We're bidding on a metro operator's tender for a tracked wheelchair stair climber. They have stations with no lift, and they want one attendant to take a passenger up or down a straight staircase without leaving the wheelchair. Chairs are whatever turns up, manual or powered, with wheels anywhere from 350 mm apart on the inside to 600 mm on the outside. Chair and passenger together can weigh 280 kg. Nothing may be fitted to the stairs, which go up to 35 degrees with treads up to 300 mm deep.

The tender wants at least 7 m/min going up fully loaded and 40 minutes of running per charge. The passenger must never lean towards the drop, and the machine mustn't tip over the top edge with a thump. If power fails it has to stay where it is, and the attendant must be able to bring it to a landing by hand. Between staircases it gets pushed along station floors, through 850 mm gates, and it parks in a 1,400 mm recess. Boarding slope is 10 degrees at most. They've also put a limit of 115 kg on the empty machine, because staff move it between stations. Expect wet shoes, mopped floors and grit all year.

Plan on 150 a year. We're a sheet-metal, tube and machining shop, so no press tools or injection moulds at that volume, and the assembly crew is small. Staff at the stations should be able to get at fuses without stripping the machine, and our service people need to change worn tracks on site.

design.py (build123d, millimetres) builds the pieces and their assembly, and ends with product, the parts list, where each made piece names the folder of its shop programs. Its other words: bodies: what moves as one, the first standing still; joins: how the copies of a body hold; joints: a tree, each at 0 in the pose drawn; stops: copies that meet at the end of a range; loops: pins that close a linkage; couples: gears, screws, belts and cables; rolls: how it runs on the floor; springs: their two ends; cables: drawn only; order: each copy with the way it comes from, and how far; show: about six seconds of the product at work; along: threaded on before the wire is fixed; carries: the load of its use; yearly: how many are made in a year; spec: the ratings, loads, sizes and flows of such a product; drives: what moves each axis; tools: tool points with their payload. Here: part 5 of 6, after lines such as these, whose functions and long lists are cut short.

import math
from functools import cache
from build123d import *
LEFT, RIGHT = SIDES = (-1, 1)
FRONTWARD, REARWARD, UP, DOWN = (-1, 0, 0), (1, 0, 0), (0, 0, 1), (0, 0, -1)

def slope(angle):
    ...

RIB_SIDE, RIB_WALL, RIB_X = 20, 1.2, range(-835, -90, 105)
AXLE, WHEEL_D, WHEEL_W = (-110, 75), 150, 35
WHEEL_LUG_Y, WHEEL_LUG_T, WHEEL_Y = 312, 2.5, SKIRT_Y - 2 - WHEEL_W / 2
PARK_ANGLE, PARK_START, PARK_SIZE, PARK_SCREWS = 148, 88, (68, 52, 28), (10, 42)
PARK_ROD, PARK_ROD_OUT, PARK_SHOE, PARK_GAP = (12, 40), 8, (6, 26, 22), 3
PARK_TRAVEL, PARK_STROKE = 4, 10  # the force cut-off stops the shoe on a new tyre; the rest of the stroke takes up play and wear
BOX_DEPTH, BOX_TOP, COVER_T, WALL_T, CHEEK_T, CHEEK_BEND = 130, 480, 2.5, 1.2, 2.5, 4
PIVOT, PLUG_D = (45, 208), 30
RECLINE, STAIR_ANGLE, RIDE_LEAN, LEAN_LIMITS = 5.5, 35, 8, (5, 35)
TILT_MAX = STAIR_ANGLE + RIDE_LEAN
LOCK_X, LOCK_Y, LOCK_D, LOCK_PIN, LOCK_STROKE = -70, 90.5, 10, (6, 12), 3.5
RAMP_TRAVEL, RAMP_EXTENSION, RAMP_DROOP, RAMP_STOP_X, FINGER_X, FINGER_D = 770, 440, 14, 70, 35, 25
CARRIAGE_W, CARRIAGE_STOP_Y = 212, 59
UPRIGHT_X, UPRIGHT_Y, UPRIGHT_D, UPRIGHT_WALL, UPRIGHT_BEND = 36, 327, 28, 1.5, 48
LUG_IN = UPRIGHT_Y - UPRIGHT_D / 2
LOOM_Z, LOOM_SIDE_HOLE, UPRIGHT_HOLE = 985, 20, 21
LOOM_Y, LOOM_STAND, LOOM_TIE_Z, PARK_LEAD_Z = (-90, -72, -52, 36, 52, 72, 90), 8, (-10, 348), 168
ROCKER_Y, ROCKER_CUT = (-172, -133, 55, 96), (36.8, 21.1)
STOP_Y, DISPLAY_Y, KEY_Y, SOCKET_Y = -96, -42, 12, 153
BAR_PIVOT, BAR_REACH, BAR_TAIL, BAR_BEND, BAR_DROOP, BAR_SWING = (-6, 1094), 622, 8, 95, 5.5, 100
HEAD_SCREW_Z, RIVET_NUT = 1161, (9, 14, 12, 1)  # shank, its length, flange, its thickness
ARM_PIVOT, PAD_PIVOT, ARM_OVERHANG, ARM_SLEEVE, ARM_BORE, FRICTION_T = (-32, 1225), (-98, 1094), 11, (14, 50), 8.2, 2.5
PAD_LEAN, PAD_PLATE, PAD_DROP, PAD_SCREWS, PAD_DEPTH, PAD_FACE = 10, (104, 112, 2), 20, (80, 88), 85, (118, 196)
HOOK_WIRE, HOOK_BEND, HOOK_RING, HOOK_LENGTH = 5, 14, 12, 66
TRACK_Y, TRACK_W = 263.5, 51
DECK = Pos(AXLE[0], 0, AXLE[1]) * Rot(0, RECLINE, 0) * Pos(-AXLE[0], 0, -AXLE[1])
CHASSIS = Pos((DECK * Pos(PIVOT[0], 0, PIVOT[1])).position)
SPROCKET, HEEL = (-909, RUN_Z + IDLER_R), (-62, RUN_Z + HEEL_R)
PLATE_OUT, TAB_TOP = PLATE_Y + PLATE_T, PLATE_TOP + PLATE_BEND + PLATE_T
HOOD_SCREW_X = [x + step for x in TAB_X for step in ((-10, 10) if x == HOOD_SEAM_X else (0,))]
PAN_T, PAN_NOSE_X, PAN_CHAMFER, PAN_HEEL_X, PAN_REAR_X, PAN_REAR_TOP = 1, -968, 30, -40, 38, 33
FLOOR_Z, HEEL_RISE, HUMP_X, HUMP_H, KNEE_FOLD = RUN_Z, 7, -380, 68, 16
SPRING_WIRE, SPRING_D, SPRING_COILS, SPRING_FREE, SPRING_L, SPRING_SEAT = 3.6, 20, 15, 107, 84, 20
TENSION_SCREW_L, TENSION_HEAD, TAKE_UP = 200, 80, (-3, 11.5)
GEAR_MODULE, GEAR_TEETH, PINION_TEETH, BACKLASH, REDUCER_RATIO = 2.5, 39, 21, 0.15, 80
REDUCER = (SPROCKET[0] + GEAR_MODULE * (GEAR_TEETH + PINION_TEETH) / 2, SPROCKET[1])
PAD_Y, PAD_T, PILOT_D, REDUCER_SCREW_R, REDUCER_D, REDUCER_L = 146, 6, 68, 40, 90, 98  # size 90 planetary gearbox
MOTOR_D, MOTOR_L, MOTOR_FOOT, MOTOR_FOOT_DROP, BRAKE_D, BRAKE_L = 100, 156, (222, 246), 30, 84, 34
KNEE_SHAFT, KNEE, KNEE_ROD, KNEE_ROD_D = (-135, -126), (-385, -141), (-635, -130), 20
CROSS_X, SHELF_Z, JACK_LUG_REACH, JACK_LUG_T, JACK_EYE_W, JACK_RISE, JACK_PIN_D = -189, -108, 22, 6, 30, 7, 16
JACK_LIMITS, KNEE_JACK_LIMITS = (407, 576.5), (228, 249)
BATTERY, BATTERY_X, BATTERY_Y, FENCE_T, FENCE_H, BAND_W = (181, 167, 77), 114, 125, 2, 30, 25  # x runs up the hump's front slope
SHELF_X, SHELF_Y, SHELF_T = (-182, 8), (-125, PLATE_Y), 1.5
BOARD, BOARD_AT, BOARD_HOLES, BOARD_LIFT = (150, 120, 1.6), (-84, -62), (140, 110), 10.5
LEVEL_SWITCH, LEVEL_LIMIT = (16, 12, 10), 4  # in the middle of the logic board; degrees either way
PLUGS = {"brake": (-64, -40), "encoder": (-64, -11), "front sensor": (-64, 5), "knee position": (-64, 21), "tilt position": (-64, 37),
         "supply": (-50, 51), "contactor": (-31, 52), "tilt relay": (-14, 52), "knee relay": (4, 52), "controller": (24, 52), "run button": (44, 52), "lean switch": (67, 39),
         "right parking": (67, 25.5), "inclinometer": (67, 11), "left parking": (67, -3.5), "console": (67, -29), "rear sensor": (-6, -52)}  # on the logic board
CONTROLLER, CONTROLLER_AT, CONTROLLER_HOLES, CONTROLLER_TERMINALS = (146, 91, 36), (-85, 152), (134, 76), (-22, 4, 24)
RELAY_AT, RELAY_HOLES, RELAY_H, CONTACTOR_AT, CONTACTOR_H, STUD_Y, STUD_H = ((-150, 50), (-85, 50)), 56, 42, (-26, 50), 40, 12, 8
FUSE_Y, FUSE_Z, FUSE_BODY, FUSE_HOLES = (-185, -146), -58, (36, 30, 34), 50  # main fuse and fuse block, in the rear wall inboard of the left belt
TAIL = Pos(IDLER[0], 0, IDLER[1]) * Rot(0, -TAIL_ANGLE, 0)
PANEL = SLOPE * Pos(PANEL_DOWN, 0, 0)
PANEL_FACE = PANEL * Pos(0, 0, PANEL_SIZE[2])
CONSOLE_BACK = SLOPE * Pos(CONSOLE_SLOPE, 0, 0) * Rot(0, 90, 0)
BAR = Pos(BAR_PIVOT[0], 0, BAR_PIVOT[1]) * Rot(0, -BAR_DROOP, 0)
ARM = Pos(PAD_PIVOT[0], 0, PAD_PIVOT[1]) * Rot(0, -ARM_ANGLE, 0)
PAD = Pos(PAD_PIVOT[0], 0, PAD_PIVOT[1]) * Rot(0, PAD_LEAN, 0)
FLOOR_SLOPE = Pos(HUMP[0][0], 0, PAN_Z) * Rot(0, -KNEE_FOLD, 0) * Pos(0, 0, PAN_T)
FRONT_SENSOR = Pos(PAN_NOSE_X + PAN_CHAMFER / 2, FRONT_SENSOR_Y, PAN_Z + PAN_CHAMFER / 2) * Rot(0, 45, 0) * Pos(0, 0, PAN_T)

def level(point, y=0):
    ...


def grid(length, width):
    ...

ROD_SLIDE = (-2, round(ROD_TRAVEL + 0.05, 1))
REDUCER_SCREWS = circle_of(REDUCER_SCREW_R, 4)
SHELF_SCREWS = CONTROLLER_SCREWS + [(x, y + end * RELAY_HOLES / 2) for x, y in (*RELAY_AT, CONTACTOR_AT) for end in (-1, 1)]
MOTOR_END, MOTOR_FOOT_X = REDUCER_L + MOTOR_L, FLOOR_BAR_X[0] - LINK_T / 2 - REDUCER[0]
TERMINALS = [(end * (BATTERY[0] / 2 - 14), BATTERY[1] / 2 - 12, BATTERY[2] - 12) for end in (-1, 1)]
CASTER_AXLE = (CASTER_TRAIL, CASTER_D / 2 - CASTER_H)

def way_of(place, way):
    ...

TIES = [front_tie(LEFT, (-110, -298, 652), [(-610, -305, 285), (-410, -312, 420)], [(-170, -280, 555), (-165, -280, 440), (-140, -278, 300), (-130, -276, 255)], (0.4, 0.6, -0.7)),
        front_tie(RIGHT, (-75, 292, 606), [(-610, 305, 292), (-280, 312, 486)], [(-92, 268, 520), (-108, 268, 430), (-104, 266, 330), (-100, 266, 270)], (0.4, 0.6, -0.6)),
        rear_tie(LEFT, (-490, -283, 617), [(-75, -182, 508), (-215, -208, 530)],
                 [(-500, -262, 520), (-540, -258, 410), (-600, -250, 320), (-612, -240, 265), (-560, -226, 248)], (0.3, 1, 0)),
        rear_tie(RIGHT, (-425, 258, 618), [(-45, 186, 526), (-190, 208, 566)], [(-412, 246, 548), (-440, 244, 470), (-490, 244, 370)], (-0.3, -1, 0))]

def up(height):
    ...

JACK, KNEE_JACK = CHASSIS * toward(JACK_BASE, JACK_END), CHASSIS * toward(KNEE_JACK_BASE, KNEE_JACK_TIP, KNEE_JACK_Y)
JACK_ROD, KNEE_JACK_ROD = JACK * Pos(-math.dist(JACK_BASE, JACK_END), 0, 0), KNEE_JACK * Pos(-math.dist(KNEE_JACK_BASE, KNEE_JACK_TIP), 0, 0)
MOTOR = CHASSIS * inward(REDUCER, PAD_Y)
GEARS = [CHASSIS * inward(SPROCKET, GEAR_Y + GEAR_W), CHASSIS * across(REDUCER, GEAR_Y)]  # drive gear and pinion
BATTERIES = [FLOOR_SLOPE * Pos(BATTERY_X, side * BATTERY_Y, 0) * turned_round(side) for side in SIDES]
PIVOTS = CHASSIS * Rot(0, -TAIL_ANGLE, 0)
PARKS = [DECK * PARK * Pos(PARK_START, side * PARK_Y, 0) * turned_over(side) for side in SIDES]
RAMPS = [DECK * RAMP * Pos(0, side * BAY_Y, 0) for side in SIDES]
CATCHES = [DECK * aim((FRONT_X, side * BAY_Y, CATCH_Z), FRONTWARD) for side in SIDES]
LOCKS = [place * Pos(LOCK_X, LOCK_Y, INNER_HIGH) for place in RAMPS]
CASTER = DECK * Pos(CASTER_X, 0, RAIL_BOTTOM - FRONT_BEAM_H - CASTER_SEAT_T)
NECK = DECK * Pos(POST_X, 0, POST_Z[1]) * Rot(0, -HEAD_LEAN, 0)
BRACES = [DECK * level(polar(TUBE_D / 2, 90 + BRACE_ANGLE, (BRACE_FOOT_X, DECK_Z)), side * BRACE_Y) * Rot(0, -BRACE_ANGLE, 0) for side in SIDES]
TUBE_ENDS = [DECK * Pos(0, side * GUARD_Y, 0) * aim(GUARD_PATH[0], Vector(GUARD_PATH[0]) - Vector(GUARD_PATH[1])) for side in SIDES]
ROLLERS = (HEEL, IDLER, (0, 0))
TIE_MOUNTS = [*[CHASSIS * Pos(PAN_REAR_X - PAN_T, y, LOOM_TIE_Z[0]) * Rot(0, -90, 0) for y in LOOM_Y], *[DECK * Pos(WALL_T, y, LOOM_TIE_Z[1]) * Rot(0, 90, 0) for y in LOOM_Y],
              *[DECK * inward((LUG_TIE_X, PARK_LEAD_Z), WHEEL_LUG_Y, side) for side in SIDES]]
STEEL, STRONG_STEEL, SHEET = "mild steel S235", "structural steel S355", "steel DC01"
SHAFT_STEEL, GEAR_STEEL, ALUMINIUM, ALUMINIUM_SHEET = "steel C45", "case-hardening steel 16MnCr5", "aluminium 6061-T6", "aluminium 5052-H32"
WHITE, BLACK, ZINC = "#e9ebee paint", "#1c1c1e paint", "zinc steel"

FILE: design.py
MADE = [
    (SHEET, WHITE, ["Pan", "Caster well", "Shelf", "Rail cap", "Nose", "Skirt", "Brace web", "Brace cap", "Box wall", "Console", "Guard plate", "Guard clevis",
                    "Belt keeper"]),
    (STEEL, WHITE, ["Floor bar", "Battery stop", "Pivot boss", "Knee boss", "Fixed guide", "Rail", "Spine", "Rear beam", "Lift beam", "Anchor sleeve",
                    "Front beam", "Rib", "Left wheel lug", "Right wheel lug", "Side brace", "Pivot lug", "Pivot tube", "Tilt boss", "Ramp guide",
                    "Catch boss", "Upright gusset", "Stay", "Stay foot", "Console end", "Console beam", "Post doubler", "Guard rail", "Guard eye", "Tube sleeve"]),
    (STRONG_STEEL, WHITE, ["Left side plate", "Right side plate", "Tension lug", "Cross tube", "Battery fence", "Knee rib", "Reducer pad", "Deck", "Lane bar",
                           "Actuator foot", "Actuator lug", "Knee beam", "Front guide", "Caster seat", "Caster tie",
                           "Left cheek", "Right cheek", "Upright", "Upright foot", "Guard lug", "Guard tube"]),
    (STEEL, BLACK, ["Headrest post", "Headrest neck", "Headrest cheek", "Headrest arm", "Arm sleeve", "Arm spacer", "Pad fork", "Pad plate"]),
    (STRONG_STEEL, BLACK, ["Safety bar"]),
    (STEEL, ZINC, ["Front link hub", "Heel spacer", "Ramp catch"]),
    (STRONG_STEEL, ZINC, ["Lever hub", "Knee lever", "Rear link hub", "Rear link", "Front link"]),
    ("spring steel", ZINC, ["Tension spring"]),
    (SHAFT_STEEL, ZINC, ["Pivot pin", "Knee pin", "Knee actuator pin", "Tilt actuator pin", "Ramp rod"]),
    ("alloy steel 42CrMo4", ZINC, ["Drive shaft", "Torque shaft"]),
    ("aluminium 7075-T6", WHITE, ["Axle"]),
    ("aluminium 7075-T6", "aluminium", ["Guide rod"]),
    (GEAR_STEEL, "blackened steel", ["Drive gear", "Pinion"]),
    ("phosphor bronze", "bronze", ["Tilt bush", "Knee bush"]),
    (ALUMINIUM, "aluminium", ["Bearing housing", "Sprocket", "Sensor bar", "Outer ramp", "Inner ramp"]),
    (ALUMINIUM, WHITE, ["Bar clamp", "Clamp cap"]),
    (ALUMINIUM_SHEET, "aluminium", ["Dished flange", "Inner flange", "Ramp carriage"]),
    (ALUMINIUM_SHEET, WHITE, ["Front hood", "Rear hood", "Box cover", "Console lid"]),
    (ALUMINIUM_SHEET, "#77797d paint", ["Switch panel"]),
    ("acetal (POM)", "black plastic", ["Idler", "Deflector roller", "Link strip", "Front strip", "Rod block"]),
    ("acetal (POM)", "#85878c plastic", ["Heel roller", "Guide strip", "Tension collar"]),
    ("rubber", "#2b2c2f rubber", ["Anti slip strip"]),
    ("FR4", "green", ["Logic board"]),
]
STANDARD = {
    "ISO4017 M6x10": ["Stay bolt", "Head screw"], "ISO4017 M6x12": ["Housing bolt", "Motor screw"], "ISO4017 M6x16": ["Reducer bolt"], "ISO4017 M6x35": ["Clevis bolt", "Post bolt"],
    "ISO4017 M6x50": ["Bar bolt"], "ISO4017 M8x12": ["Caster bolt"], "ISO4017 M8x16": ["Axle end bolt"], "ISO4017 M8x20": ["Sensor bar bolt"],
    "ISO4017 M8x25": ["Box bolt", "Guard bolt", "Rear anchor bolt"], "ISO4017 M8x45": ["Arm bolt"], "ISO4017 M8x70": ["Front anchor bolt"], "ISO4017 M8x75": ["Pad bolt"],
    f"ISO4017 M8x{TENSION_SCREW_L}": ["Tension screw"], "ISO4017 M10x20": ["Shaft end bolt"],
    "ISO4762 M6x10": ["Carriage stop screw"], "ISO4762 M6x25": ["Clamp screw"], "ISO4762 M6x40": ["Pivot cross screw"],
    "ISO7380 M3x6": ["Board screw", "Socket screw"], "ISO7380 M4x6": ["Hood screw"],
    "ISO7380 M4x8": ["Sensor screw", "Lid screw", "Panel screw", "Parking screw", "Unit screw", "Clip screw"],
    "ISO7380 M4x10": ["Flange screw", "Shelf screw"], "ISO7380 M4x16": ["Keeper screw"],
    "ISO7380 M5x12": ["Pad screw"], "ISO7380 M6x16": ["Catch screw"], "ISO7380 M10x75": ["Wheel bolt"],
    "ISO10642 M4x16": ["Strip screw"], "ISO4026 M6x8": ["Gear set screw", "Lever set screw", "Rod set screw"],
    "ISO4032 M8": ["Tension nut"], "ISO4035 M8": ["Tension locknut"], "ISO10511 M4": ["Strip nut", "Keeper nut"],
    "ISO7040 M6": ["Carriage stop nut", "Clevis nut", "Bar nut"], "ISO7040 M8": ["Lock nut", "Headrest nut", "Spring nut"], "ISO7040 M10": ["Wheel nut"],
    "ISO7089 M6": ["Post washer"], "ISO7089 M8": ["Washer", "Anchor washer"], "NYLON M6": ["Bar washer"], "DIN137 M6": ["Catch wave washer"],
    "DIN6799 9": ["Knee clip"], "DIN6799 12": ["Tilt actuator clip", "Knee actuator clip"], "FOOT 20x3": ["Buffer"],
    "CLINCH M3": ["Socket nut"], "CLINCH M4": ["Clinch nut", "Shelf nut", "Unit nut"], "STANDOFF M3x12": ["Board standoff"], "STANDOFF M5x6": ["Outer ramp stop", "Inner ramp stop"],
    "BEARING 6004": ["Roller bearing inner ring", "Roller bearing outer ring"], "BEARING 6205": ["Drive bearing inner ring", "Drive bearing outer ring"],
}
THREAD_LOCKED = ("Stay bolt", "Housing bolt", "Reducer bolt", "Caster bolt", "Axle end bolt", "Shaft end bolt", "Post bolt", "Motor screw",
                 "Flange screw", "Parking screw", "Hood screw", "Lid screw", "Panel screw", "Catch screw", "Clamp screw",
                 "Gear set screw", "Lever set screw", "Rod set screw", "Pivot cross screw", "Head screw")
PATCH_LOCKED = ("Unit screw", "Shelf screw", "Board screw", "Sensor screw", "Socket screw", "Pad screw", "Clip screw")  # beside plastics, which thread lock would crack
PITCH = {3: 0.5, 4: 0.7, 5: 0.8, 6: 1, 8: 1.25, 10: 1.5, 18: 1, 22: 1}


def tapped(d, mouths, way, depth, male=False):
    return [{"male": male, "d": d, "pitch": PITCH[d], "from": list(mouth), "to": list(Vector(mouth) + Vector(way) * depth)} for mouth in mouths]


def bought(name, finish, material, grams, threads=(), **more):
    return {"bought": name, "finish": finish, "material": material, "grams": grams, **({"threads": threads} if threads else {}), **more}


MOTOR_NAME = ("DC motor 24 V 550 W 3000 rpm with planetary gearbox 80:1, 130 N m, Hall encoder, suppression, crank hexagon "
              "and spring-applied dual-circuit brake 2 x 2 N m with hand release")
JACK_NAME = ("screw actuator 24 V 12 kN, stroke 175, self-locking, with potentiometer, hand drive "
             f"and adjustable limit switches, set to {JACK_LIMITS[0]} and {JACK_LIMITS[1]} between the eyes")
KNEE_JACK_NAME = ("screw actuator 24 V 15 kN, stroke 25, self-locking to 25 kN, with potentiometer "
                  f"and adjustable limit switches, set to {KNEE_JACK_LIMITS[0]} and {KNEE_JACK_LIMITS[1]} between the eyes")
WHEEL_NAME, CASTER_NAME = "polyurethane wheel 150 x 35 with ball bearings", "swivel caster 125 x 40, 350 kg"
PARK_NAME = f"screw actuator 24 V 400 N, stroke {PARK_STROKE}, self-locking, with force cut-off, hand knob and brake shoe"
LOCK_NAME, TIE_NAME = "press-in spring plunger 10 mm with 6 mm pin", "wheelchair tie-down 35 mm with cam buckle, hook and anchor plate"
RED_CLOTH, PLASTIC = "#d01f2e fabric", "black plastic"
UNITS = {
    "Track belt": bought("lugged rubber track belt, HTD 14M, 2604 x 51", "#c9c6c2 rubber", "rubber", 2300),
    "Reducer case": bought(MOTOR_NAME, BLACK, STEEL, 3400, tapped(6, [(x, y, 0) for x, y in REDUCER_SCREWS], UP, 14)),
    "Reducer shaft": bought(MOTOR_NAME, "steel", GEAR_STEEL, 500),
    "Motor stator": bought(MOTOR_NAME, BLACK, STEEL, 3300, tapped(6, [(MOTOR_FOOT_X, -MOTOR_FOOT_DROP, z) for z in MOTOR_FOOT], FRONTWARD, 12)),
    "Motor rotor": bought(MOTOR_NAME, "steel", STEEL, 1900),
    "Motor brake": bought(MOTOR_NAME, ZINC, STEEL, 900),
    "Tilt actuator": bought(JACK_NAME, "#55585c paint", ALUMINIUM, 3100),
    "Tilt actuator rod": bought(JACK_NAME, "chrome", "stainless steel 304", 950),
    "Knee actuator": bought(KNEE_JACK_NAME, "#55585c paint", ALUMINIUM, 2500),
    "Knee actuator rod": bought(KNEE_JACK_NAME, "chrome", "stainless steel 304", 700),
    "Gear key": bought("parallel key DIN 6885 A 8 x 7 x 56", "steel", SHAFT_STEEL, 24),
    "Sprocket key": bought("parallel key DIN 6885 A 8 x 7 x 40", "steel", SHAFT_STEEL, 17),
    "Pinion key": bought("parallel key DIN 6885 A 8 x 7 x 40", "steel", SHAFT_STEEL, 17),
    "Shaft end washer": bought("extra large washer ISO 7094, 11 x 34 x 3", ZINC, STEEL, 19),
    "Axle end washer": bought("large washer ISO 7093, 8.4 x 24 x 2", ZINC, STEEL, 6),
    "Spring washer": bought("washer 8.4 x 20 x 2", ZINC, STEEL, 4),
    "Friction washer": bought("polyurethane friction washer 8.2 x 20 x 2.5", PLASTIC, "TPU", 1),
    "Battery": bought("LiFePO4 battery 12.8 V 24 Ah, 181 x 77 x 167, with 70 A protection board and thermistor", PLASTIC, "ABS", 3000),
    "Battery strap": bought("hook-and-loop battery strap 25 mm", "black fabric", "fabric", 15),
    "Main contactor": bought("DC contactor 24 V coil, 80 A", PLASTIC, "PA6-GF30", 220),
    "Main fuse": bought("fuse 60 A in a sealed panel holder", PLASTIC, "PA6-GF30", 70),
    "Motor controller": bought("regenerative DC motor controller 24 V 50 A with enable input", PLASTIC, ALUMINIUM, 420),
    "Reversing relay": bought("reversing relay module 24 V 30 A", PLASTIC, "PA6-GF30", 90),
    "Fuse block": bought("sealed four-way panel fuse block with two feeds and a negative bus, fuses 20, 15, 10 and 5 A", PLASTIC, "PA6-GF30", 80),
    "Step sensor": bought("photoelectric step sensor M18, 24 V, NPN open collector", "nickel", "brass C360", 45, tapped(18, [(0, 0, 0)], DOWN, 7, True)),
    "Step sensor nut": bought("sensor nut M18 x 1", "nickel", "brass C360", 8, tapped(18, [(0, 0, 0)], UP, 4)),
    "Inclinometer": bought("inclinometer 5 V, +-45 degrees", PLASTIC, "ABS", 40),
    "Level switch": bought(f"surface-mount level switch 5 V, closed within {LEVEL_LIMIT} degrees of level", PLASTIC, "ABS", 2),
    "Lean switch": bought(f"tilt switch 24 V 3 A, damped, closed from {LEAN_LIMITS[0]} to {LEAN_LIMITS[1]} degrees of recline", PLASTIC, "ABS", 40),
    "Ramp sill": bought("rubber wedge strip 20 x 60, 150 long", "#2b2c2f rubber", "rubber", 108),
    "Hole plug": bought("snap-in hole plug 30 mm", PLASTIC, "PA6", 3),
    "Loom bush": bought("snap-in cable bush for a 16 mm hole", PLASTIC, "PA6", 1),
    "Console bush": bought("snap-in cable bush for a 20 mm hole", PLASTIC, "PA6", 1),
    "Lead bush": bought("snap-in cable bush for an 8 mm hole", PLASTIC, "PA6", 1),
    "Tie mount": bought("adhesive cable tie mount 12.5 x 12.5 with its tie", "white plastic", "PA6", 1),
    "Tube plug": bought("ribbed end plug for 22 mm tube", "#e9ebee plastic", "PA6", 2),
    "Neck plug": bought("ribbed end plug for 25 mm square tube", PLASTIC, "PA6", 4),
    "Arm plug": bought("ribbed end plug for 20 mm square tube", PLASTIC, "PA6", 2),
    "Rivet nut": bought("blind rivet nut M6", ZINC, STEEL, 4, tapped(6, [(0, 0, RIVET_NUT[3])], DOWN, RIVET_NUT[1] + RIVET_NUT[3])),
    "Post spacer": bought("steel spacer 6.4 x 10 x 23.5", ZINC, STEEL, 8),
    "Keeper spacer": bought("steel spacer 4.3 x 8 x 4", ZINC, STEEL, 1),
    "Floor wheel": bought(WHEEL_NAME, "#4a4c50 rubber", "TPU", 600),
    "Wheel sleeve": bought(WHEEL_NAME, "steel", STEEL, 40),
    "Parking actuator": bought(PARK_NAME, "#55585c paint", ALUMINIUM, 330, tapped(4, [(x, -PARK_SIZE[1] / 2, 0) for x in PARK_SCREWS], (0, 1, 0), 7)),
    "Parking shoe": bought(PARK_NAME, ZINC, STEEL, 60),
    "Caster plate": bought(CASTER_NAME, ZINC, STEEL, 380),
    "Caster fork": bought(CASTER_NAME, ZINC, STEEL, 480),
    "Caster wheel": bought(CASTER_NAME, "#4a4c50 rubber", "TPU", 520),
    "Ramp lock": bought(LOCK_NAME, "steel", "stainless steel 304", 7),
    "Ramp lock pin": bought(LOCK_NAME, "steel", "stainless steel 304", 3),
    "Rescue crank": bought("hand crank with 10 mm hexagon socket, 400 long", ZINC, STEEL, 290),
    "Crank clip": bought("snap clip for 10 mm rod with M4 insert", PLASTIC, "PA6", 3, tapped(4, [(0, 0, 0)], REARWARD, 8)),
    "Rocker switch": bought("momentary rocker switch 24 V 10 A, cut-out 21.1 x 36.8", PLASTIC, "PA6", 25),
    "Legend plate": bought("legend plate for a 22 mm switch", "#f0c419 plastic", "PVC", 2),
    "Emergency stop button": bought("emergency stop button 22 mm, 24 V 10 A", "#d8261c plastic", "PA6", 50, tapped(22, [(0, 0, 0)], DOWN, 12, True)),
    "Charge display": bought("battery charge display 24 V", "#3c4148 plastic", "ABS", 30),
    "Key switch": bought("key switch 22 mm, 24 V 10 A", "chrome", "zinc", 55, tapped(22, [(0, 0, 0)], DOWN, 12, True)),
    "Switch nut": bought("panel nut M22 x 1", PLASTIC, "PA6", 3, tapped(22, [(0, 0, 0)], UP, 5)),
    "Charging socket": bought("three-pin charging socket with cap, 24 V 10 A", "nickel", "zinc", 35),
    "Grip": bought("rubber handle grip for 28 mm tube", "#2b2c2f rubber", "rubber", 55),
    "Grip plug": bought("grip end plug 16 mm", PLASTIC, "PA6", 3),
    "Run button": bought("hold-to-run push button 16 mm, 24 V 3 A", "#d8261c plastic", "PA6", 10),
    "Seat belt retractor": bought("lap belt retractor with tongue", PLASTIC, STEEL, 480),
    "Seat belt buckle": bought("lap belt buckle with latch switch", PLASTIC, STEEL, 190),
    "Cable tie": bought("nylon cable tie 3.6 mm", "white plastic", "PA6", 1, flexible=True),
    "Bar sleeve": bought("foam tube 22 x 33", "#26272a rubber", "foam", 110),
    "Headrest pad": bought("upholstered headrest pad with four M5 inserts", "#1c1c1e leather", "foam", 330, tapped(5, [(x, y, 0) for x, y in grid(*PAD_SCREWS)], DOWN, 12)),
    "Anchor plate": bought(TIE_NAME, ZINC, STEEL, 50),
    "Cam buckle": bought(TIE_NAME, "chrome", "zinc", 75),

    "Strap hook": bought(TIE_NAME, BLACK, STEEL, 30),
    **{f"{corner} webbing": bought(TIE_NAME, RED_CLOTH, "fabric", 55) for corner in ("Left front", "Right front", "Left rear", "Right rear")},
}
PIECES = {**{name: {"folder": name.lower().replace(" ", "_"), "material": material, "finish": finish} for material, finish, names in MADE for name in names},
          **{name: {"bought": size + " with thread lock" * (name in THREAD_LOCKED) + " with nylon patch" * (name in PATCH_LOCKED),
                    **({"finish": ZINC} if size.startswith(("ISO7380", "ISO4762")) else {})}
             for size, names in STANDARD.items() for name in names}, **UNITS}
HAND = {LEFT: "left", RIGHT: "right"}


def one(*names):
    return [f"{name}-1" for name in names]


def run(name, last, first=1):
    return [f"{name}-{k}" for k in range(first, last + 1)]


def pairs(*names):
    return [copy for name in names for copy in run(name, 2)]


def fours(*names):
    return [copy for name in names for copy in run(name, 4)]


def own(side, name, count=1, skip=0):
    """The copies on one side; those on the left are numbered first."""
    start = skip + count * (side == RIGHT)
    return run(name, start + count, start + 1)


def sided(side, *names):
    return [own(side, name)[0] for name in names]


def handed(side, name):
    return f"{HAND[side].title()} {name}-1"


def at(place, *point):
    return [round(c, 3) for c in (place * Pos(point or (0, 0, 0))).position]


def along(place, way=UP):
    return [round(c, 6) for c in way_of(place, way)]


def joined(how, *chains):
    """Each copy of a chain is joined to the first."""
    return [[copy, chain[0], how] for chain in chains for copy in chain[1:]]


def hinge(name, on, moves, place, travel=None, **more):
    return {"name": name, "type": "hinge", "on": on, "moves": moves, "at": at(place), "axis": [0, 1, 0], **({"range": travel} if travel else {}), **more}


def slide(name, on, moves, place, way, travel, **more):
    return {"name": name, "type": "slide", "on": on, "moves": moves, "at": at(place), "axis": along(place, way), "range": travel, **more}


def put(copies, way, travel, frame=Pos()):
    return {"put": copies, "from": along(frame, way), "travel": travel}


def put_each(copies, way, travel, frame=Pos()):
    return [put([copy], way, travel, frame) for copy in copies]


def from_outside(names, travel, count=1, skip=0, sign=1):
    return [put(own(side, name, count, skip), (0, sign * side, 0), travel) for name in names for side in SIDES]


def by_path(copies, *moves, frame=Pos()):
    return {"put": copies, "path": [along(frame, move) for move in moves]}


def group(name, first, *steps):
    return {"group": name, "steps": [{"put": first}, *steps]}


ACROSS, TIE_CORNERS = (0, 1, 0), ("Left front", "Right front", "Left rear", "Right rear")
WEBBINGS = [f"{corner} webbing-1" for corner in TIE_CORNERS]
ROLLER_NAMES = ("Heel roller", "Idler", "Deflector roller")
SIDE_PLATES, SHELF_NUTS = one("Left side plate", "Right side plate"), run("Shelf nut", len(SHELF_SCREWS))
PAN_TIES, WALL_TIES, LUG_TIES = [run("Tie mount", len(TIE_MOUNTS))[start:start + len(LOOM_Y)] for start in range(0, len(TIE_MOUNTS), len(LOOM_Y))]

BODIES = {
    "chassis": ["Pan-1"],
    "platform": [
        *one("Deck", "Rear beam", "Lift beam", "Front beam", "Nose", "Caster seat", "Caster tie", "Left wheel lug", "Right wheel lug", "Left cheek", "Right cheek", "Box wall",
             "Pivot tube", "Box cover", "Sensor bar", "Inclinometer", "Lean switch", "Caster plate", "Console", "Console beam", "Post doubler", "Console lid",
             "Lead bush", "Switch panel", "Emergency stop button", "Charge display", "Key switch", "Charging socket", "Grip plug", "Run button",
             "Seat belt retractor", "Seat belt buckle", "Headrest post", "Headrest neck", "Neck plug", "Arm bolt", "Rescue crank", "Rivet nut", "Head screw"),
        *pairs("Anti slip strip", "Rail", "Rail cap", "Spine", "Lane bar", "Actuator lug", "Skirt", "Side brace", "Brace web", "Brace cap", "Pivot lug", "Tilt boss",
               "Tilt bush", "Hole plug", "Sensor bar bolt", "Wheel sleeve", "Wheel bolt", "Wheel nut", "Parking actuator", "Catch boss", "Catch wave washer",
               "Catch screw", "Upright", "Upright foot", "Upright gusset", "Loom bush", "Stay", "Stay foot", "Guard lug", "Console end", "Console bush", "Switch nut",
               "Socket screw", "Socket nut", "Grip", "Guard tube", "Tube sleeve", "Tube plug", "Guard rail", "Guard plate", "Guard eye", "Guard clevis", "Clevis bolt",
               "Clevis nut", "Guard bolt", "Bar clamp", "Clamp cap", "Bar bolt", "Bar nut", "Headrest cheek", "Post washer", "Post spacer", "Post bolt", "Cable tie",
               "Friction washer", "Front anchor bolt", "Rear anchor bolt", "Anchor sleeve", "Crank clip", "Clip screw", "Legend plate"),
        *fours("Sensor screw", "Parking screw", "Anchor washer", "Caster bolt", "Ramp guide", "Stay bolt", "Lid screw", "Rocker switch", "Bar washer", "Anchor plate", "Cam buckle", "Strap hook"),
        *run("Rib", 2 * len(RIB_X)), *run("Washer", 14), *run("Box bolt", 6), *run("Lock nut", 14), *run("Clinch nut", 10), *run("Panel screw", 6), *run("Clamp screw", 8),
        *WALL_TIES, *LUG_TIES, *WEBBINGS, "Headrest nut-1", "Tilt actuator pin-2", "Tilt actuator clip-2"],
    "drive shaft": [*one("Drive shaft", "Drive gear", "Gear key", "Gear set screw"), *run("Flange screw", 8), *run("Flange screw", 24, 17),
                    *pairs("Drive bearing inner ring", "Sprocket key", "Sprocket", "Dished flange", "Inner flange", "Shaft end washer", "Shaft end bolt")],
    "pinion": [*one("Reducer shaft", "Pinion", "Pinion key"), "Gear set screw-2"], "rotor": ["Motor rotor-1"],
    "idler axle": ["Axle-2", *pairs("Tension collar"), *run("Roller bearing inner ring", 8, 5), *run("Axle end washer", 4, 3), *run("Axle end bolt", 4, 3)],
    "rear links": [*one("Torque shaft", "Lever hub", "Knee lever", "Lever set screw"), *pairs("Rear link", "Rear link hub", "Knee pin", "Knee clip"),
                   *run("Link strip", 4, 3), *run("Strip screw", 16, 13), *run("Strip nut", 16, 13), *run("Shaft end washer", 4, 3), *run("Shaft end bolt", 4, 3)],
    "front links": ["Guide rod-1", *pairs("Front link", "Front link hub", "Rod set screw", "Link strip"), *run("Strip screw", 12, 9), *run("Strip nut", 12, 9)],
    "knee actuator": ["Knee actuator-1"], "knee rod": ["Knee actuator rod-1", "Knee actuator pin-2", "Knee actuator clip-2"],
    "tilt actuator": ["Tilt actuator-1"], "tilt rod": ["Tilt actuator rod-1"],
    "caster fork": ["Caster fork-1"], "caster wheel": ["Caster wheel-1"],
    "bar": [*one("Safety bar", "Bar sleeve"), *run("Tube sleeve", 4, 3)],
    "headrest arm": [*one("Headrest arm", "Arm sleeve", "Arm spacer"), *pairs("Arm plug"), *run("Friction washer", 4, 3)],
    "headrest": [*one("Pad fork", "Pad plate", "Headrest pad", "Pad bolt"), "Headrest nut-2", *run("Pad screw", 4)],
}
JOINS = [
    *joined("weld",
            ["Pan-1", *SIDE_PLATES, *one("Caster well", "Knee rib", "Reducer pad"), *pairs("Floor bar", "Battery fence", "Battery stop")],
            [*one("Cross tube", "Shelf", "Knee rib"), *SIDE_PLATES, *pairs("Actuator foot")], one("Right side plate", "Shelf"), one("Floor bar", "Reducer pad"),
            [*one("Knee beam", "Left side plate", "Knee rib"), *run("Actuator lug", 4, 3)], [*one("Caster tie", "Caster seat", "Deck"), *pairs("Spine")],
            one("Lever hub", "Knee lever"),
            ["Deck-1", *one("Rear beam", "Lift beam", "Nose", "Box wall"), *pairs("Rail", "Spine", "Lane bar", "Brace web", "Guard clevis")],
            ["Rear beam-1", "Box wall-1", *pairs("Rail", "Spine", "Pivot lug")], ["Lift beam-1", *pairs("Spine", "Actuator lug")],
            ["Front beam-1", "Caster seat-1", *pairs("Rail", "Spine", "Skirt", "Catch boss")],
            ["Box wall-1", *one("Left cheek", "Right cheek"), *pairs("Side brace", "Brace web", "Pivot lug")], ["Pivot tube-1", *pairs("Pivot lug")],
            [*one("Console", "Post doubler", "Console beam"), *pairs("Console end")], ["Console beam-1", "Post doubler-1", *pairs("Console end")],
            ["Headrest neck-1", "Headrest post-1", *pairs("Headrest cheek")], ["Headrest post-1", *pairs("Headrest cheek")],
            one("Headrest arm", "Arm sleeve", "Arm spacer"), one("Pad plate", "Pad fork"), ["Safety bar-1", *run("Tube sleeve", 4, 3)]),
    *joined("glue", ["Deck-1", *pairs("Anti slip strip")], ["Front hood-1", *pairs("Buffer")], one("Safety bar", "Bar sleeve"),
            ["Pan-1", *PAN_TIES], ["Box wall-1", *WALL_TIES], *zip(one("Left wheel lug", "Right wheel lug"), LUG_TIES), *zip(pairs("Outer ramp"), pairs("Ramp sill")),
            one("Logic board", "Level switch"),  # soldered
            ["Drive shaft-1", *pairs("Drive bearing inner ring")]),  # with retaining compound
    # Clinch nuts and standoffs, here and in the ramps, hold by the sheet that flows into their groove, not by interference
    *joined("press", ["Console-1", *run("Clinch nut", 10)], ["Switch panel-1", *pairs("Socket nut")], ["Shelf-1", *SHELF_NUTS, *fours("Board standoff")],
            ["Pan-1", *fours("Unit nut")],
            ["Grip-1", "Grip plug-1"], ["Grip-2", "Run button-1"], one("Headrest neck", "Neck plug"), ["Headrest arm-1", *pairs("Arm plug")],
            *zip(pairs("Guard tube"), pairs("Tube plug"))),
    *joined("crimp", one("Headrest post", "Rivet nut")),
    *joined("snap", ["Switch panel-1", "Charge display-1", *fours("Rocker switch")], one("Console", "Lead bush"), ["Rescue crank-1", *pairs("Crank clip")]),
    *[[f"Strap hook-{k + 1}", eye, "linked"] for k, eye in enumerate(pairs("Guard lug", "Guard eye"))],
    *[[f"Cam buckle-{k + 1}", webbing, "linked"] for k, webbing in enumerate(WEBBINGS)],
    *joined("tie", ["Upright-1", *pairs("Cable tie")]),
]
JOINTS = [
    hinge("tilt", "chassis", "platform", CHASSIS, [-RECLINE, TILT_MAX - RECLINE]),
    hinge("tilt actuator", "chassis", "tilt actuator", JACK, [-9, 47]),
    slide("tilt stroke", "tilt actuator", "tilt rod", JACK_ROD, FRONTWARD, [-19, 156]),
    hinge("tracks", "chassis", "drive shaft", CHASSIS * level(SPROCKET)),
    hinge("pinion", "chassis", "pinion", GEARS[1]),
    hinge("rotor", "chassis", "rotor", MOTOR * up(REDUCER_L + MOTOR_L / 2)),
    slide("take-up", "chassis", "idler axle", CHASSIS * TAIL, FRONTWARD, list(TAKE_UP), holds_by="load"),  # the belts pull it against the springs
    hinge("knee", "chassis", "rear links", CHASSIS * level(KNEE_SHAFT), [0, KNEE_FOLD]),
    hinge("knee pin", "rear links", "front links", CHASSIS * level(KNEE), [-36, 0]),
    hinge("knee actuator", "chassis", "knee actuator", KNEE_JACK, [-1, 2]),
    slide("knee stroke", "knee actuator", "knee rod", KNEE_JACK_ROD, FRONTWARD, [0, 25]),
    hinge("caster swivel", "platform", "caster fork", CASTER, axis=along(DECK)),
    hinge("caster wheel", "caster fork", "caster wheel", CASTER * level(CASTER_AXLE)),
    hinge("bar", "platform", "bar", DECK * BAR, [0, BAR_SWING], holds_by=["Bar washer-1", "Tube sleeve-3"]),
    hinge("headrest arm", "platform", "headrest arm", DECK * level(ARM_PIVOT), [-16, 162], holds_by=["Friction washer-1", "Headrest arm-1"]),
    hinge("headrest", "headrest arm", "headrest", DECK * PAD, [-81, 117], holds_by=["Friction washer-3", "Pad fork-1"]),
]
STOPS = [{"joint": "bar", "at": 0, "between": ["Safety bar-1", "Bar clamp-1"]}, {"joint": "bar", "at": BAR_SWING, "between": ["Bar sleeve-1", "Upright-1"]},
         {"joint": "knee", "at": KNEE_FOLD, "between": ["Rod block-1", "Left side plate-1"]},
         *[{"joint": "take-up", "at": end, "between": ["Tension collar-1", "Left side plate-1"]} for end in TAKE_UP]]
COUPLES = [{"follows": "pinion", "drive": "tracks", "ratio": -GEAR_TEETH / PINION_TEETH, "between": one("Pinion", "Drive gear")},
           {"follows": "rotor", "drive": "pinion", "ratio": REDUCER_RATIO, "between": one("Motor rotor", "Reducer shaft"), "unit": True}]
for side, hand, park, ramp, catch, lock in zip(SIDES, HAND.values(), PARKS, RAMPS, CATCHES, LOCKS):
    rings = [own(side, "Roller bearing outer ring", 2, 4 * k) for k in range(3)]
    BODIES.update({
        f"{hand} rod block": own(side, "Rod block"), f"{hand} ramp lock pin": own(side, "Ramp lock pin"),
        f"{hand} heel roller": own(side, "Heel roller") + rings[0], f"{hand} deflector": own(side, "Deflector roller") + rings[2],
        f"{hand} idler": own(side, "Idler") + rings[1] + own(side, "Dished flange", 1, 2) + own(side, "Flange screw", 4, 8),
        f"{hand} wheel": own(side, "Floor wheel"), f"{hand} parking shoe": own(side, "Parking shoe"),
        f"{hand} catch": own(side, "Ramp catch"),
        f"{hand} carriage": sided(side, "Ramp carriage", "Ramp rod", "Carriage stop screw", "Carriage stop nut"),
        f"{hand} outer ramp": sided(side, "Outer ramp", "Outer ramp stop", "Ramp sill"), f"{hand} inner ramp": sided(side, "Inner ramp", "Inner ramp stop", "Ramp lock")})
    rail, spine, guard, upright = sided(side, "Rail", "Spine", "Guard tube", "Upright")
    guides, spans = own(side, "Ramp guide", 2)[::-side], own(side, "Rib", len(RIB_X)) + own(side, "Lane bar")
    JOINS += joined("weld",
                    [handed(side, "side plate"), *sided(side, "Pivot boss", "Knee boss", "Tension lug", "Front guide", "Fixed guide"), *pairs("Floor bar", "Battery fence")],
                    sided(side, "Rear link", "Rear link hub"), sided(side, "Front link", "Front link hub"),
                    [spine, guides[0], *spans], [rail, guides[1], *spans, *sided(side, "Rail cap", "Skirt", "Anchor sleeve"), handed(side, "wheel lug"), handed(side, "cheek")],
                    sided(side, "Side brace", "Brace web", "Brace cap"), sided(side, "Pivot lug", "Tilt boss"),
                    [upright, *sided(side, "Upright foot", "Upright gusset", "Stay", "Guard lug", "Console end")],
                    sided(side, "Stay", "Stay foot"), sided(side, "Upright foot", "Upright gusset"),
                    [guard, *sided(side, "Guard rail", "Guard plate", "Guard eye", "Tube sleeve")], sided(side, "Guard rail", "Guard plate"))
    JOINS += joined("press", sided(side, "Tilt boss", "Tilt bush"), sided(side, "Knee boss", "Knee bush"), sided(side, "Bearing housing", "Drive bearing outer ring"),
                    *[own(side, name) + pair for name, pair in zip(ROLLER_NAMES, rings)], sided(side, "Ramp carriage", "Ramp rod"),
                    sided(side, "Outer ramp", "Outer ramp stop"), sided(side, "Inner ramp", "Inner ramp stop", "Ramp lock"), sided(side, "Upright", "Grip"))
    JOINS += joined("snap", [handed(side, "cheek"), *own(side, "Hole plug")], sided(side, "Upright foot", "Loom bush"), sided(side, "Console end", "Console bush"))
    JOINS += joined("clamp", [upright, *sided(side, "Bar clamp", "Clamp cap")]) + joined("tie", sided(side, "Battery", "Battery strap"))
    JOINTS += [
        *[hinge(f"{hand} {name}", on, f"{hand} {name}", CHASSIS * level(centre, side * TRACK_Y))
          for name, on, centre in zip(("heel roller", "idler", "deflector"), ("chassis", "idler axle", "chassis"), ROLLERS)],
        slide(f"{hand} rod block", "chassis", f"{hand} rod block", CHASSIS * level(KNEE_ROD, side * PLATE_OUT), REARWARD, list(ROD_SLIDE)),
        hinge(f"{hand} wheel", "platform", f"{hand} wheel", DECK * level(AXLE, side * WHEEL_Y)),
        slide(f"{hand} parking brake", "platform", f"{hand} parking shoe", park * Pos(0, PARK_ROD_OUT, 0), FRONTWARD, [0, PARK_TRAVEL]),
        hinge(f"{hand} catch", "platform", f"{hand} catch", catch, axis=along(catch), holds_by=sided(side, "Catch wave washer", "Ramp catch")),
        slide(f"{hand} ramp", "platform", f"{hand} carriage", ramp, FRONTWARD, [0, RAMP_TRAVEL], after={f"{hand} catch": 180}, holds_by=sided(side, "Ramp catch", "Outer ramp")),
        hinge(f"{hand} ramp hinge", f"{hand} carriage", f"{hand} outer ramp", ramp, [-RAMP_DROOP, 100], after={f"{hand} catch": 180, f"{hand} ramp": RAMP_TRAVEL}, holds_by="hand"),
        slide(f"{hand} ramp extension", f"{hand} outer ramp", f"{hand} inner ramp", ramp, FRONTWARD, [0, RAMP_EXTENSION], after={f"{hand} catch": 180},
              holds_by=sided(side, "Ramp catch", "Inner ramp")),
        slide(f"{hand} ramp lock", f"{hand} inner ramp", f"{hand} ramp lock pin", lock, UP, [0, LOCK_STROKE], holds_by=sided(side, "Ramp lock", "Ramp lock pin"),
              after={f"{hand} catch": 180, f"{hand} ramp": RAMP_TRAVEL, f"{hand} ramp extension": RAMP_EXTENSION})]
    STOPS += [{"joint": f"{hand} ramp", "at": 0, "between": [*own(side, "Ramp carriage"), "Rear beam-1"]},
              {"joint": f"{hand} ramp", "at": RAMP_TRAVEL, "between": [*own(side, "Carriage stop screw"), "Front beam-1"]},
              {"joint": f"{hand} ramp extension", "at": 0, "between": sided(side, "Inner ramp", "Ramp sill")},
              {"joint": f"{hand} ramp extension", "at": RAMP_EXTENSION, "between": sided(side, "Inner ramp stop", "Outer ramp stop")}]
    COUPLES += [{"follows": f"{hand} {name}", "drive": "tracks", "between": sided(side, piece, "Sprocket"), "belt": own(side, "Track belt")[0], "crossed": name == "deflector"}
                for name, piece in zip(("heel roller", "idler", "deflector"), ROLLER_NAMES)]


def roller_steps(side, k):
    """Its two bearings are pressed in from either side."""
    bearings = zip(own(side, "Roller bearing inner ring", 2, 4 * k), own(side, "Roller bearing outer ring", 2, 4 * k), (-side, side))
    return group(f"{HAND[side]} {ROLLER_NAMES[k].lower()}", own(side, ROLLER_NAMES[k]), *[put([inner, outer], (0, way, 0), 40) for inner, outer, way in bearings])


def link_steps(side, end, skip):
    return group(f"{HAND[side]} {end} link", own(side, f"{end.title()} link"), put(own(side, f"{end.title()} link hub"), (0, -side, 0), 90),
                 put(own(side, "Link strip", 1, skip), DOWN, 20), put(own(side, "Strip screw", 2, 8 + 2 * skip), DOWN, 20),
                 put(own(side, "Strip nut", 2, 8 + 2 * skip), UP, 70))


def track_steps(side):
    hand, out = HAND[side], (0, side, 0)
    return [
        put(sided(side, "Drive bearing inner ring", "Drive bearing outer ring"), out, 80), put(own(side, "Knee bush"), out, 90),
        put(own(side, "Sprocket key"), REARWARD, 10), put(own(side, "Rod block"), out, 90),
        group(f"{hand} sprocket", own(side, "Sprocket"), put(own(side, "Inner flange"), (0, -side, 0), 20), put(own(side, "Flange screw", 4, 16), (0, -side, 0), 20)),
        put([f"@{hand} sprocket"], out, 80),
        link_steps(side, "rear", 2), put([f"@{hand} rear link"], out, 90), link_steps(side, "front", 0), by_path([f"@{hand} front link"], (-2.5, 0, 0), (0, 0, -80)),
        put(own(side, "Knee pin"), out, 70), put(own(side, "Knee clip"), FRONTWARD, 20), put(own(side, "Heel spacer"), out, 90), put(own(side, "Tension collar"), out, 90),
        roller_steps(side, 0), put([f"@{hand} heel roller"], out, 70), roller_steps(side, 1), put([f"@{hand} idler"], out, 70),
        group(f"{hand} tensioner", own(side, "Tension screw"), *put_each(sided(side, "Tension locknut", "Tension nut"), FRONTWARD, TENSION_SCREW_L, TAIL)),
        put([f"@{hand} tensioner"], REARWARD, TENSION_SCREW_L, TAIL), *put_each(sided(side, "Tension spring", "Spring washer", "Spring nut"), FRONTWARD, SPRING_FREE, TAIL),
        *[put(own(side, f"{end} end {part}", 1, skip), out, 30) for end in ("Shaft", "Axle") for skip in (0, 2) for part in ("washer", "bolt")]]


def ramp_steps(side):
    hand = HAND[side]
    return [group(f"{hand} ramp", own(side, "Outer ramp"), put(own(side, "Outer ramp stop"), DOWN, 20, DECK),
                  group(f"{hand} inner ramp", own(side, "Inner ramp"), put(own(side, "Inner ramp stop"), UP, 20, DECK), put(sided(side, "Ramp lock", "Ramp lock pin"), UP, 30, DECK)),
                  put([f"@{hand} inner ramp"], REARWARD, 800, DECK),
                  put(own(side, "Ramp sill"), UP, 30, DECK), put(own(side, "Ramp carriage"), REARWARD, 40, DECK), put(own(side, "Ramp rod"), ACROSS, 220)),
            put([f"@{hand} ramp"], FRONTWARD, 960, DECK), put(own(side, "Carriage stop screw"), DOWN, 30, DECK),
            by_path(own(side, "Carriage stop nut"), (0, 0, 9), (20, -side * CARRIAGE_STOP_Y, 0), (0, 0, -80), frame=DECK)]


def guard_steps(side):
    hand, out = HAND[side], (0, side, 0)
    return [group(f"{hand} guard", own(side, "Guard tube"), put(own(side, "Guard rail"), (0.5, 0, -0.87), 60, DECK), *put_each(sided(side, "Guard plate", "Guard eye"), ACROSS, 30),
                  put(own(side, "Tube sleeve"), ACROSS, 30), put(own(side, "Tube plug"), UP, 15, TUBE_ENDS[0])),
            put([f"@{hand} guard"], UP, 60, DECK), put(own(side, "Clevis bolt"), out, 50), put(own(side, "Clevis nut"), (0, -side, 0), 20)]


def hook_step(k):
    """The hook is turned until its short leg lies in the eye, and drawn out along it."""
    place = DECK * TIES[k]["hook"]
    return {"put": [f"Strap hook-{k + 1}"], "turn": {"at": at(place, HOOK_BEND, 0, 0), "axis": along(place), "angle": -90}, "from": along(place, ACROSS), "travel": 110}


DRIVE_STEPS = [
    group("gearmotor", one("Reducer case", "Reducer shaft", "Motor stator", "Motor rotor", "Motor brake"), put(["Pinion key-1"], REARWARD, 20), put(["Pinion-1"], ACROSS, 50),
          put(["Gear set screw-2"], REARWARD, 20)),
    by_path(["@gearmotor"], (0, -54, 0), (0, 0, 200)), by_path(pairs("Motor screw"), (16, 0, 0), (0, 0, 160)),
    *[by_path([f"Reducer bolt-{k}" for k in bolts], (0, 20, 0), (aside, 0, 0), (0, 0, 160)) for bolts, aside in (((1, 4), 12), ((2, 3), -12))],
    group("drive gear", ["Drive gear-1"], put(["Gear set screw-1"], REARWARD, 20)), by_path(["@drive gear"], (-5.5, 0, 0), (0, 0, 160)),
    group("drive shaft", ["Drive shaft-1"], put(["Gear key-1"], REARWARD, 20)), put(["@drive shaft"], ACROSS, 600),
]
CHASSIS_STEPS = [
    {"put": ["Pan-1"]}, put(fours("Unit nut"), FRONTWARD, 20), group("shelf", ["Shelf-1"], put(SHELF_NUTS + fours("Board standoff"), DOWN, 20)),
    *put_each([*one("Cross tube", "Caster well"), "@shelf", *pairs("Floor bar", "Actuator foot"), *one("Reducer pad", "Knee rib", "Knee beam"), *run("Actuator lug", 4, 3)], UP, 220),
    *put_each(pairs("Battery fence", "Battery stop"), UP, 160, FLOOR_SLOPE), *[put([plate], (0, side, 0), 60) for plate, side in zip(SIDE_PLATES, SIDES)],
    *from_outside(["Pivot boss", "Knee boss", "Tension lug", "Front guide", "Fixed guide"], 40),
    by_path(["Step sensor-1"], (8, 0, 8), (0, 0, 140)), put(["Step sensor nut-1"], DOWN, 20, FRONT_SENSOR),
    put(["Step sensor-2"], UP, 120), by_path(["Step sensor nut-2"], (0, 0, -8), (0, -32, 0), (0, 0, 160)),
    *[by_path(own(side, "Bearing housing"), (0, -side * 25, 0), (0, 0, 160)) for side in SIDES], *from_outside(["Housing bolt"], 30, 4), *DRIVE_STEPS,
    group("lever", ["Lever hub-1"], put(["Knee lever-1"], ACROSS, 60)), put(["@lever"], UP, 160), put(["Torque shaft-1"], (0, -1, 0), 600), put(["Lever set screw-1"], UP, 120),
    put(pairs("Axle"), ACROSS, 600), *[step for side in SIDES for step in track_steps(side)],
    put(["Guide rod-1"], ACROSS, 600), put(pairs("Rod set screw"), REARWARD, 20),
    *[step for k, (strip, frame) in enumerate((("Front strip", CHASSIS), ("Guide strip", TAIL)))
      for step in (put(pairs(strip), DOWN, 20, frame), put(run("Strip screw", 4 * k + 4, 4 * k + 1), DOWN, 20, frame), put(run("Strip nut", 4 * k + 4, 4 * k + 1), UP, 40, frame))],
    *[{"put": [belt], "in_place": "threaded"} for belt in pairs("Track belt")],  # with the springs let off, lifted over the strips' lips
    *from_outside(["Dished flange"], 70), *from_outside(["Dished flange"], 30, skip=2),
    *from_outside(["Flange screw"], 30, 4), *from_outside(["Flange screw"], 30, 4, 8),
    *from_outside(["Keeper spacer"], 20, 2), *from_outside(["Belt keeper"], 20), *from_outside(["Keeper screw"], 20, 2),
    *[by_path(own(side, "Keeper nut", 2), (0, -side * 10, 0), (0, 0, 15), (0, side * 40, 0), frame=TAIL) for side in SIDES],
    put(one("Knee actuator", "Knee actuator rod"), UP, 120), by_path(pairs("Knee actuator pin"), (0, 45, 0), (0, 0, 80)),
    put(pairs("Knee actuator clip"), UP, 80),
    put(one("Tilt actuator", "Tilt actuator rod"), UP, 200), by_path(["Tilt actuator pin-1"], (0, 55, 0), (10, 0, 40), (0, 0, 120)), put(["Tilt actuator clip-1"], UP, 160),
    put(one("Main fuse", "Fuse block"), REARWARD, 50), put(fours("Unit screw"), REARWARD, 20),
    by_path(["Motor controller-1"], (0, -14, 0), (0, 0, 120)), put([*pairs("Reversing relay"), "Main contactor-1"], UP, 120), put(run("Shelf screw", len(SHELF_SCREWS)), UP, 120),
    group("logic board", ["Logic board-1"], put(["Level switch-1"], UP, 20)), put(["@logic board"], UP, 120), put(fours("Board screw"), UP, 120), by_path(PAN_TIES, (-20, 0, 0), (0, 0, 60)),
    by_path(pairs("Battery"), along(FLOOR_SLOPE, (0, 0, FENCE_H + 1)), (6, 0, 120)), {"put": pairs("Battery strap"), "in_place": "threaded"},
    put(one("Front hood", "Rear hood"), UP, 200), put(run("Hood screw", 2 * len(HOOD_SCREW_X)), UP, 30), put(pairs("Buffer"), UP, 20),
    *[step for side in SIDES for step in (roller_steps(side, 2), put([f"@{HAND[side]} deflector roller"], (0, side, 0), 70))],
]
PLATFORM_STEPS = [
    *put_each([*one("Rear beam", "Lift beam"), *pairs("Spine", "Rail"), *run("Rib", 2 * len(RIB_X)), *pairs("Lane bar", "Actuator lug", "Anchor sleeve"), "Caster tie-1"], DOWN, 80, DECK),
    put(fours("Ramp guide"), FRONTWARD, 950, DECK),
    *put_each([*one("Front beam", "Caster seat", "Left wheel lug", "Right wheel lug"), *pairs("Skirt")], DOWN, 60, DECK),
    *put_each(["Nose-1", *pairs("Rail cap", "Catch boss")], FRONTWARD, 80, DECK),
    put(["Box wall-1"], REARWARD, 40, DECK), *[put([handed(side, "cheek")], (0, side, 0), 60) for side in SIDES],
    group("pivot", ["Pivot tube-1"], *from_outside(["Pivot lug", "Tilt boss"], 60)), put(["@pivot"], REARWARD, 160, DECK),
    *from_outside(["Brace web"], 60), put(pairs("Side brace", "Guard clevis"), UP, 260, DECK), put(pairs("Brace cap"), UP, 30, BRACES[0]),
    *from_outside(["Tilt bush"], 50), put(pairs("Anti slip strip"), UP, 260, DECK), put(WALL_TIES, REARWARD, 140, DECK),
    *[put([tie], (0, -side, 0), 30) for tie, side in zip(LUG_TIES, SIDES)], *[step for side in SIDES for step in ramp_steps(side)],
    *[put(pairs(name), FRONTWARD, 80, DECK) for name in ("Ramp catch", "Catch wave washer", "Catch screw")],
    put(one("Caster plate", "Caster fork", "Caster wheel"), DOWN, 60, DECK), put(fours("Caster bolt"), DOWN, 160, DECK),
    *[put(sided(side, "Parking actuator", "Parking shoe"), DOWN, 160, DECK) for side in SIDES], *from_outside(["Parking screw"], 30, 2, sign=-1),
    put(pairs("Crank clip"), REARWARD, 40, DECK), put(pairs("Clip screw"), FRONTWARD, 20, DECK),
    *[put(sided(side, "Floor wheel", "Wheel sleeve"), DOWN, 160, DECK) for side in SIDES], *from_outside(["Wheel bolt"], 85), *from_outside(["Wheel nut"], 30, sign=-1),
]
HANDLE_STEPS = [
    by_path(fours("Clinch nut"), (0, 0, -12), (60, 0, 0), frame=DECK * CONSOLE_BACK), by_path(run("Clinch nut", 10, 5), (0, 0, -15), (0, 550, 0), frame=DECK * PANEL),
    *put_each(one("Post doubler", "Console beam"), DOWN, 130, DECK),
    *from_outside(["Console end", "Upright"], 30), *from_outside(["Stay"], 30, sign=-1), put(pairs("Guard lug"), FRONTWARD, 130, DECK), *from_outside(["Upright gusset"], 30),
    put(pairs("Upright foot", "Stay foot"), DOWN, 30, DECK), put(["Lead bush-1"], FRONTWARD, 20, DECK),
    *[by_path(own(side, "Console bush"), (0, -side * 10, 0), (90, 0, -30), frame=DECK) for side in SIDES],
    *from_outside(["Grip"], 110, sign=-1), put(["Grip plug-1"], (0, 1, 0), 40), put(["Run button-1"], (0, -1, 0), 40),
    group("panel", ["Switch panel-1"], put(pairs("Socket nut"), DOWN, 20, DECK * PANEL),
          *put_each([*fours("Rocker switch"), *pairs("Legend plate"), *one("Emergency stop button", "Charge display", "Key switch", "Charging socket")], UP, 60, DECK * PANEL),
          put(pairs("Socket screw"), UP, 30, DECK * PANEL), put(pairs("Switch nut"), DOWN, 60, DECK * PANEL)),
    put(["@panel"], UP, 80, DECK * PANEL), put(run("Panel screw", 6), UP, 40, DECK * PANEL),
    put(["Console lid-1"], (1, 0, -1), 80, DECK), put(fours("Lid screw"), UP, 30, DECK * CONSOLE_BACK),
]
HEADREST_STEPS = [
    put(["Headrest neck-1"], UP, 30, DECK), *from_outside(["Headrest cheek"], 20), put(["Neck plug-1"], UP, 20, NECK), put(pairs("Post spacer"), FRONTWARD, 30, DECK),
    *put_each(one("Rivet nut", "Head screw"), REARWARD, 20, DECK),
    group("headrest arm", ["Headrest arm-1"], put(one("Arm sleeve", "Arm spacer"), ACROSS, 60),
          put(["Arm plug-1"], FRONTWARD, 10, DECK * ARM), put(["Arm plug-2"], REARWARD, 10, DECK * ARM),
          *from_outside(["Friction washer"], 20), *from_outside(["Friction washer"], 20, skip=2),
          group("headrest", ["Pad plate-1"], put(["Pad fork-1"], UP, 20, DECK * PAD), put(["Headrest pad-1"], DOWN, 20, DECK * PAD), put(run("Pad screw", 4), UP, 40, DECK * PAD)),
          put(["@headrest"], DOWN, 60, DECK * PAD), put(["Pad bolt-1"], (0, -1, 0), 90), put(["Headrest nut-2"], ACROSS, 30)),
    put(["@headrest arm"], FRONTWARD, 60, DECK), put(["Arm bolt-1"], (0, -1, 0), 60), put(["Headrest nut-1"], ACROSS, 30),
]
ORDER = [
    *CHASSIS_STEPS, group("platform", ["Deck-1"], *PLATFORM_STEPS), put(["@platform"], UP, 400),
    *from_outside(["Pivot pin"], 230), put(pairs("Pivot cross screw"), REARWARD, 220, PIVOTS), *from_outside(["Hole plug"], 20),
    by_path(["Tilt actuator pin-2"], (0, 55, 0), (0, 0, -48), (-520, 0, 0)), by_path(["Tilt actuator clip-2"], (0, 0, -45), (0, -400, 0)),
    group("box cover", ["Box cover-1"], put(["Sensor bar-1"], DOWN, 130, DECK), put(run("Washer", 8, 7), UP, 20, DECK), put(pairs("Sensor bar bolt"), UP, 30, DECK),
          put(run("Lock nut", 14, 13), DOWN, 130, DECK), put(one("Inclinometer", "Lean switch"), DOWN, 130, DECK), put(fours("Sensor screw"), DOWN, 130, DECK)),
    put(["@box cover"], UP, 130, DECK),
    put(run("Washer", 12, 9), UP, 300, DECK), put(run("Anchor plate", 4), UP, 300, DECK), put(pairs("Front anchor bolt", "Rear anchor bolt"), UP, 300, DECK),
    group("handle", ["Console-1"], *HANDLE_STEPS), put(["@handle"], UP, 60, DECK), put(run("Washer", 6), UP, 20, DECK), put(run("Box bolt", 6), UP, 40, DECK),
    put(fours("Anchor washer"), DOWN, 30, DECK), put(run("Lock nut", 10), DOWN, 30, DECK),
    put(pairs("Loom bush"), DOWN, 30, DECK), by_path(run("Stay bolt", 4), (0, 0, -30), (40, 0, -120), (150, 0, 0), frame=DECK),
    *[step for side in SIDES for step in guard_steps(side)],
    *from_outside(["Washer"], 20, skip=12), put(["Seat belt buckle-1"], (0, -1, 0), 70), put(["Seat belt retractor-1"], ACROSS, 70),
    {"put": pairs("Cable tie"), "in_place": "tied"}, *from_outside(["Guard bolt"], 40), *from_outside(["Lock nut"], 20, skip=10, sign=-1),
    put(pairs("Bar clamp"), FRONTWARD, 40, DECK), put(pairs("Clamp cap"), REARWARD, 40, DECK), put(run("Clamp screw", 8), REARWARD, 40, DECK),
    group("bar", ["Safety bar-1"], *from_outside(["Tube sleeve"], 30, skip=2), {"put": ["Bar sleeve-1"], "along": "Safety bar-1"}),
    put(["@bar"], FRONTWARD, 60, DECK * BAR), put(run("Bar washer", 4), UP, 40, DECK),
    *from_outside(["Bar bolt"], 60), *from_outside(["Bar nut"], 30, sign=-1),
    group("headrest post", ["Headrest post-1"], *HEADREST_STEPS), put(["@headrest post"], FRONTWARD, 60, DECK), put(pairs("Post washer"), FRONTWARD, 20, DECK),
    put(pairs("Post bolt"), FRONTWARD, 45, DECK),
    *[hook_step(k) for k in range(4)], *[put([f"Cam buckle-{k + 1}"], (0, -side, 0), 60) for k, side in enumerate(2 * SIDES)],
    *[{"put": [webbing], "in_place": "threaded"} for webbing in WEBBINGS], by_path(["Rescue crank-1"], (18, 0, 0), (0, 0, -100), (200, 0, 0), frame=DECK),
]


def cable(d, *legs, finish="black rubber", bend=3.3):
    """Each leg is a body, its frame and corners in that frame; the corners are rounded to bend diameters."""
    corners = [(body, Vector(at(frame, *point))) for body, frame, *points in legs for point in points]
    ways = [(b - a).normalized() for (_, a), (_, b) in zip(corners, corners[1:])]
    stations = [(*corners[0], ways[0])]
    for (body, corner), before, after in zip(corners[1:], ways, ways[1:]):
        lead = bend * d * slope(before.get_angle(after) / 2)
        stations += [(body, corner - before * lead, before), (body, corner + after * lead, after)]
    stations.append((*corners[-1], ways[-1]))
    return {"d": d, "finish": finish, "through": [[body, [round(c, 2) for c in point], [round(c, 4) for c in way]] for body, point, way in stations]}


def in_tub(*points):
    return ("chassis", CHASSIS, *points)


def on_deck(*points):
    return ("platform", DECK, *points)


def in_console(*points):
    return ("platform", DECK * PANEL_FACE, *points)


def rising(foot, z):
    return [foot, (*foot[:2], z)]


def from_plug(name, z):
    return rising((BOARD_AT[0] + PLUGS[name][0], BOARD_AT[1] + PLUGS[name][1], SHELF_Z + SHELF_T + BOARD_LIFT + BOARD[2]), z)


def post(side, end):
    """Top of a battery's terminal; end 1 is the rear one."""
    return tuple(at(BATTERIES[side == RIGHT] * up(3.5), *TERMINALS[side * end > 0]))


def stud(end):
    return (CONTACTOR_AT[0], CONTACTOR_AT[1] + end * STUD_Y, SHELF_Z + SHELF_T + CONTACTOR_H + STUD_H)


def relay(k, x, y, z=0):
    return (RELAY_AT[k][0] + x, RELAY_AT[k][1] + y, SHELF_Z + SHELF_T + RELAY_H + z)


def from_fuses(k, y, z, x):
    """Forward from the back of the main fuse's holder (0) or the fuse block (1), as far as x."""
    return [(start, FUSE_Y[k] + y, FUSE_Z + z) for start in (PAN_REAR_X - FUSE_BODY[2], x)]


def to_motor(lane, z):
    """Along the knee rib, over the hump, between the batteries beside the tilt actuator, and over the guide rod."""
    return [(-300, lane, z), (-372, lane, z), (-408, lane + 20, z - 1), (-560, lane + 20, z - 18), (-665, lane + 20, z - 18)]


def past_pivot(y, *onward):
    """Tied to the pan's rear wall and to the box wall; between them it passes close to the tilt axis, with a bow for the tilt."""
    pan, wall = PAN_REAR_X - PAN_T - LOOM_STAND, WALL_T + LOOM_STAND
    return [in_tub((pan, y, -42), (pan, y, 34)), on_deck((PIVOT[0] + 34, y, 288), (wall, y, 316), (wall, y, 380), *onward)]

def up_upright(side, x):
    return [(UPRIGHT_X + x, side * UPRIGHT_Y, 435), (UPRIGHT_X + x, side * (UPRIGHT_Y + 2), LOOM_Z - 14), (UPRIGHT_X + x, side * (LUG_IN - 28), LOOM_Z + 26)]


POWER_Z, POWER_X, PARK_LEAD_Y = SHELF_Z + SHELF_T + 22, CONTROLLER_AT[0] - 66, WHEEL_LUG_Y - LOOM_STAND
MOTOR_PLUG, B_MINUS, B_PLUS = [(POWER_X, CONTROLLER_AT[1] + y, POWER_Z) for y in CONTROLLER_TERMINALS]
MOTOR_SIDE, BRAKE_SIDE, BRAKE_Y = REDUCER[0] + MOTOR_D / 2, REDUCER[0] + BRAKE_D / 2, PAD_Y - MOTOR_END - BRAKE_L / 2
PANEL_BACKS = [(ROCKER_Y[0], -30), (ROCKER_Y[1], -30), (STOP_Y, -41), (DISPLAY_Y, -24), (KEY_Y, -33), (ROCKER_Y[2], -30), (ROCKER_Y[3], -30), (SOCKET_Y - 2, -24)]
RED, GREY = "red rubber", "grey rubber"
TILT_PLUG, TILT_GLAND, TILT_LOOP_Y, FLEX_BEND = relay(0, -6, 13, -2), (-36, 95, 12), 141, 7.5
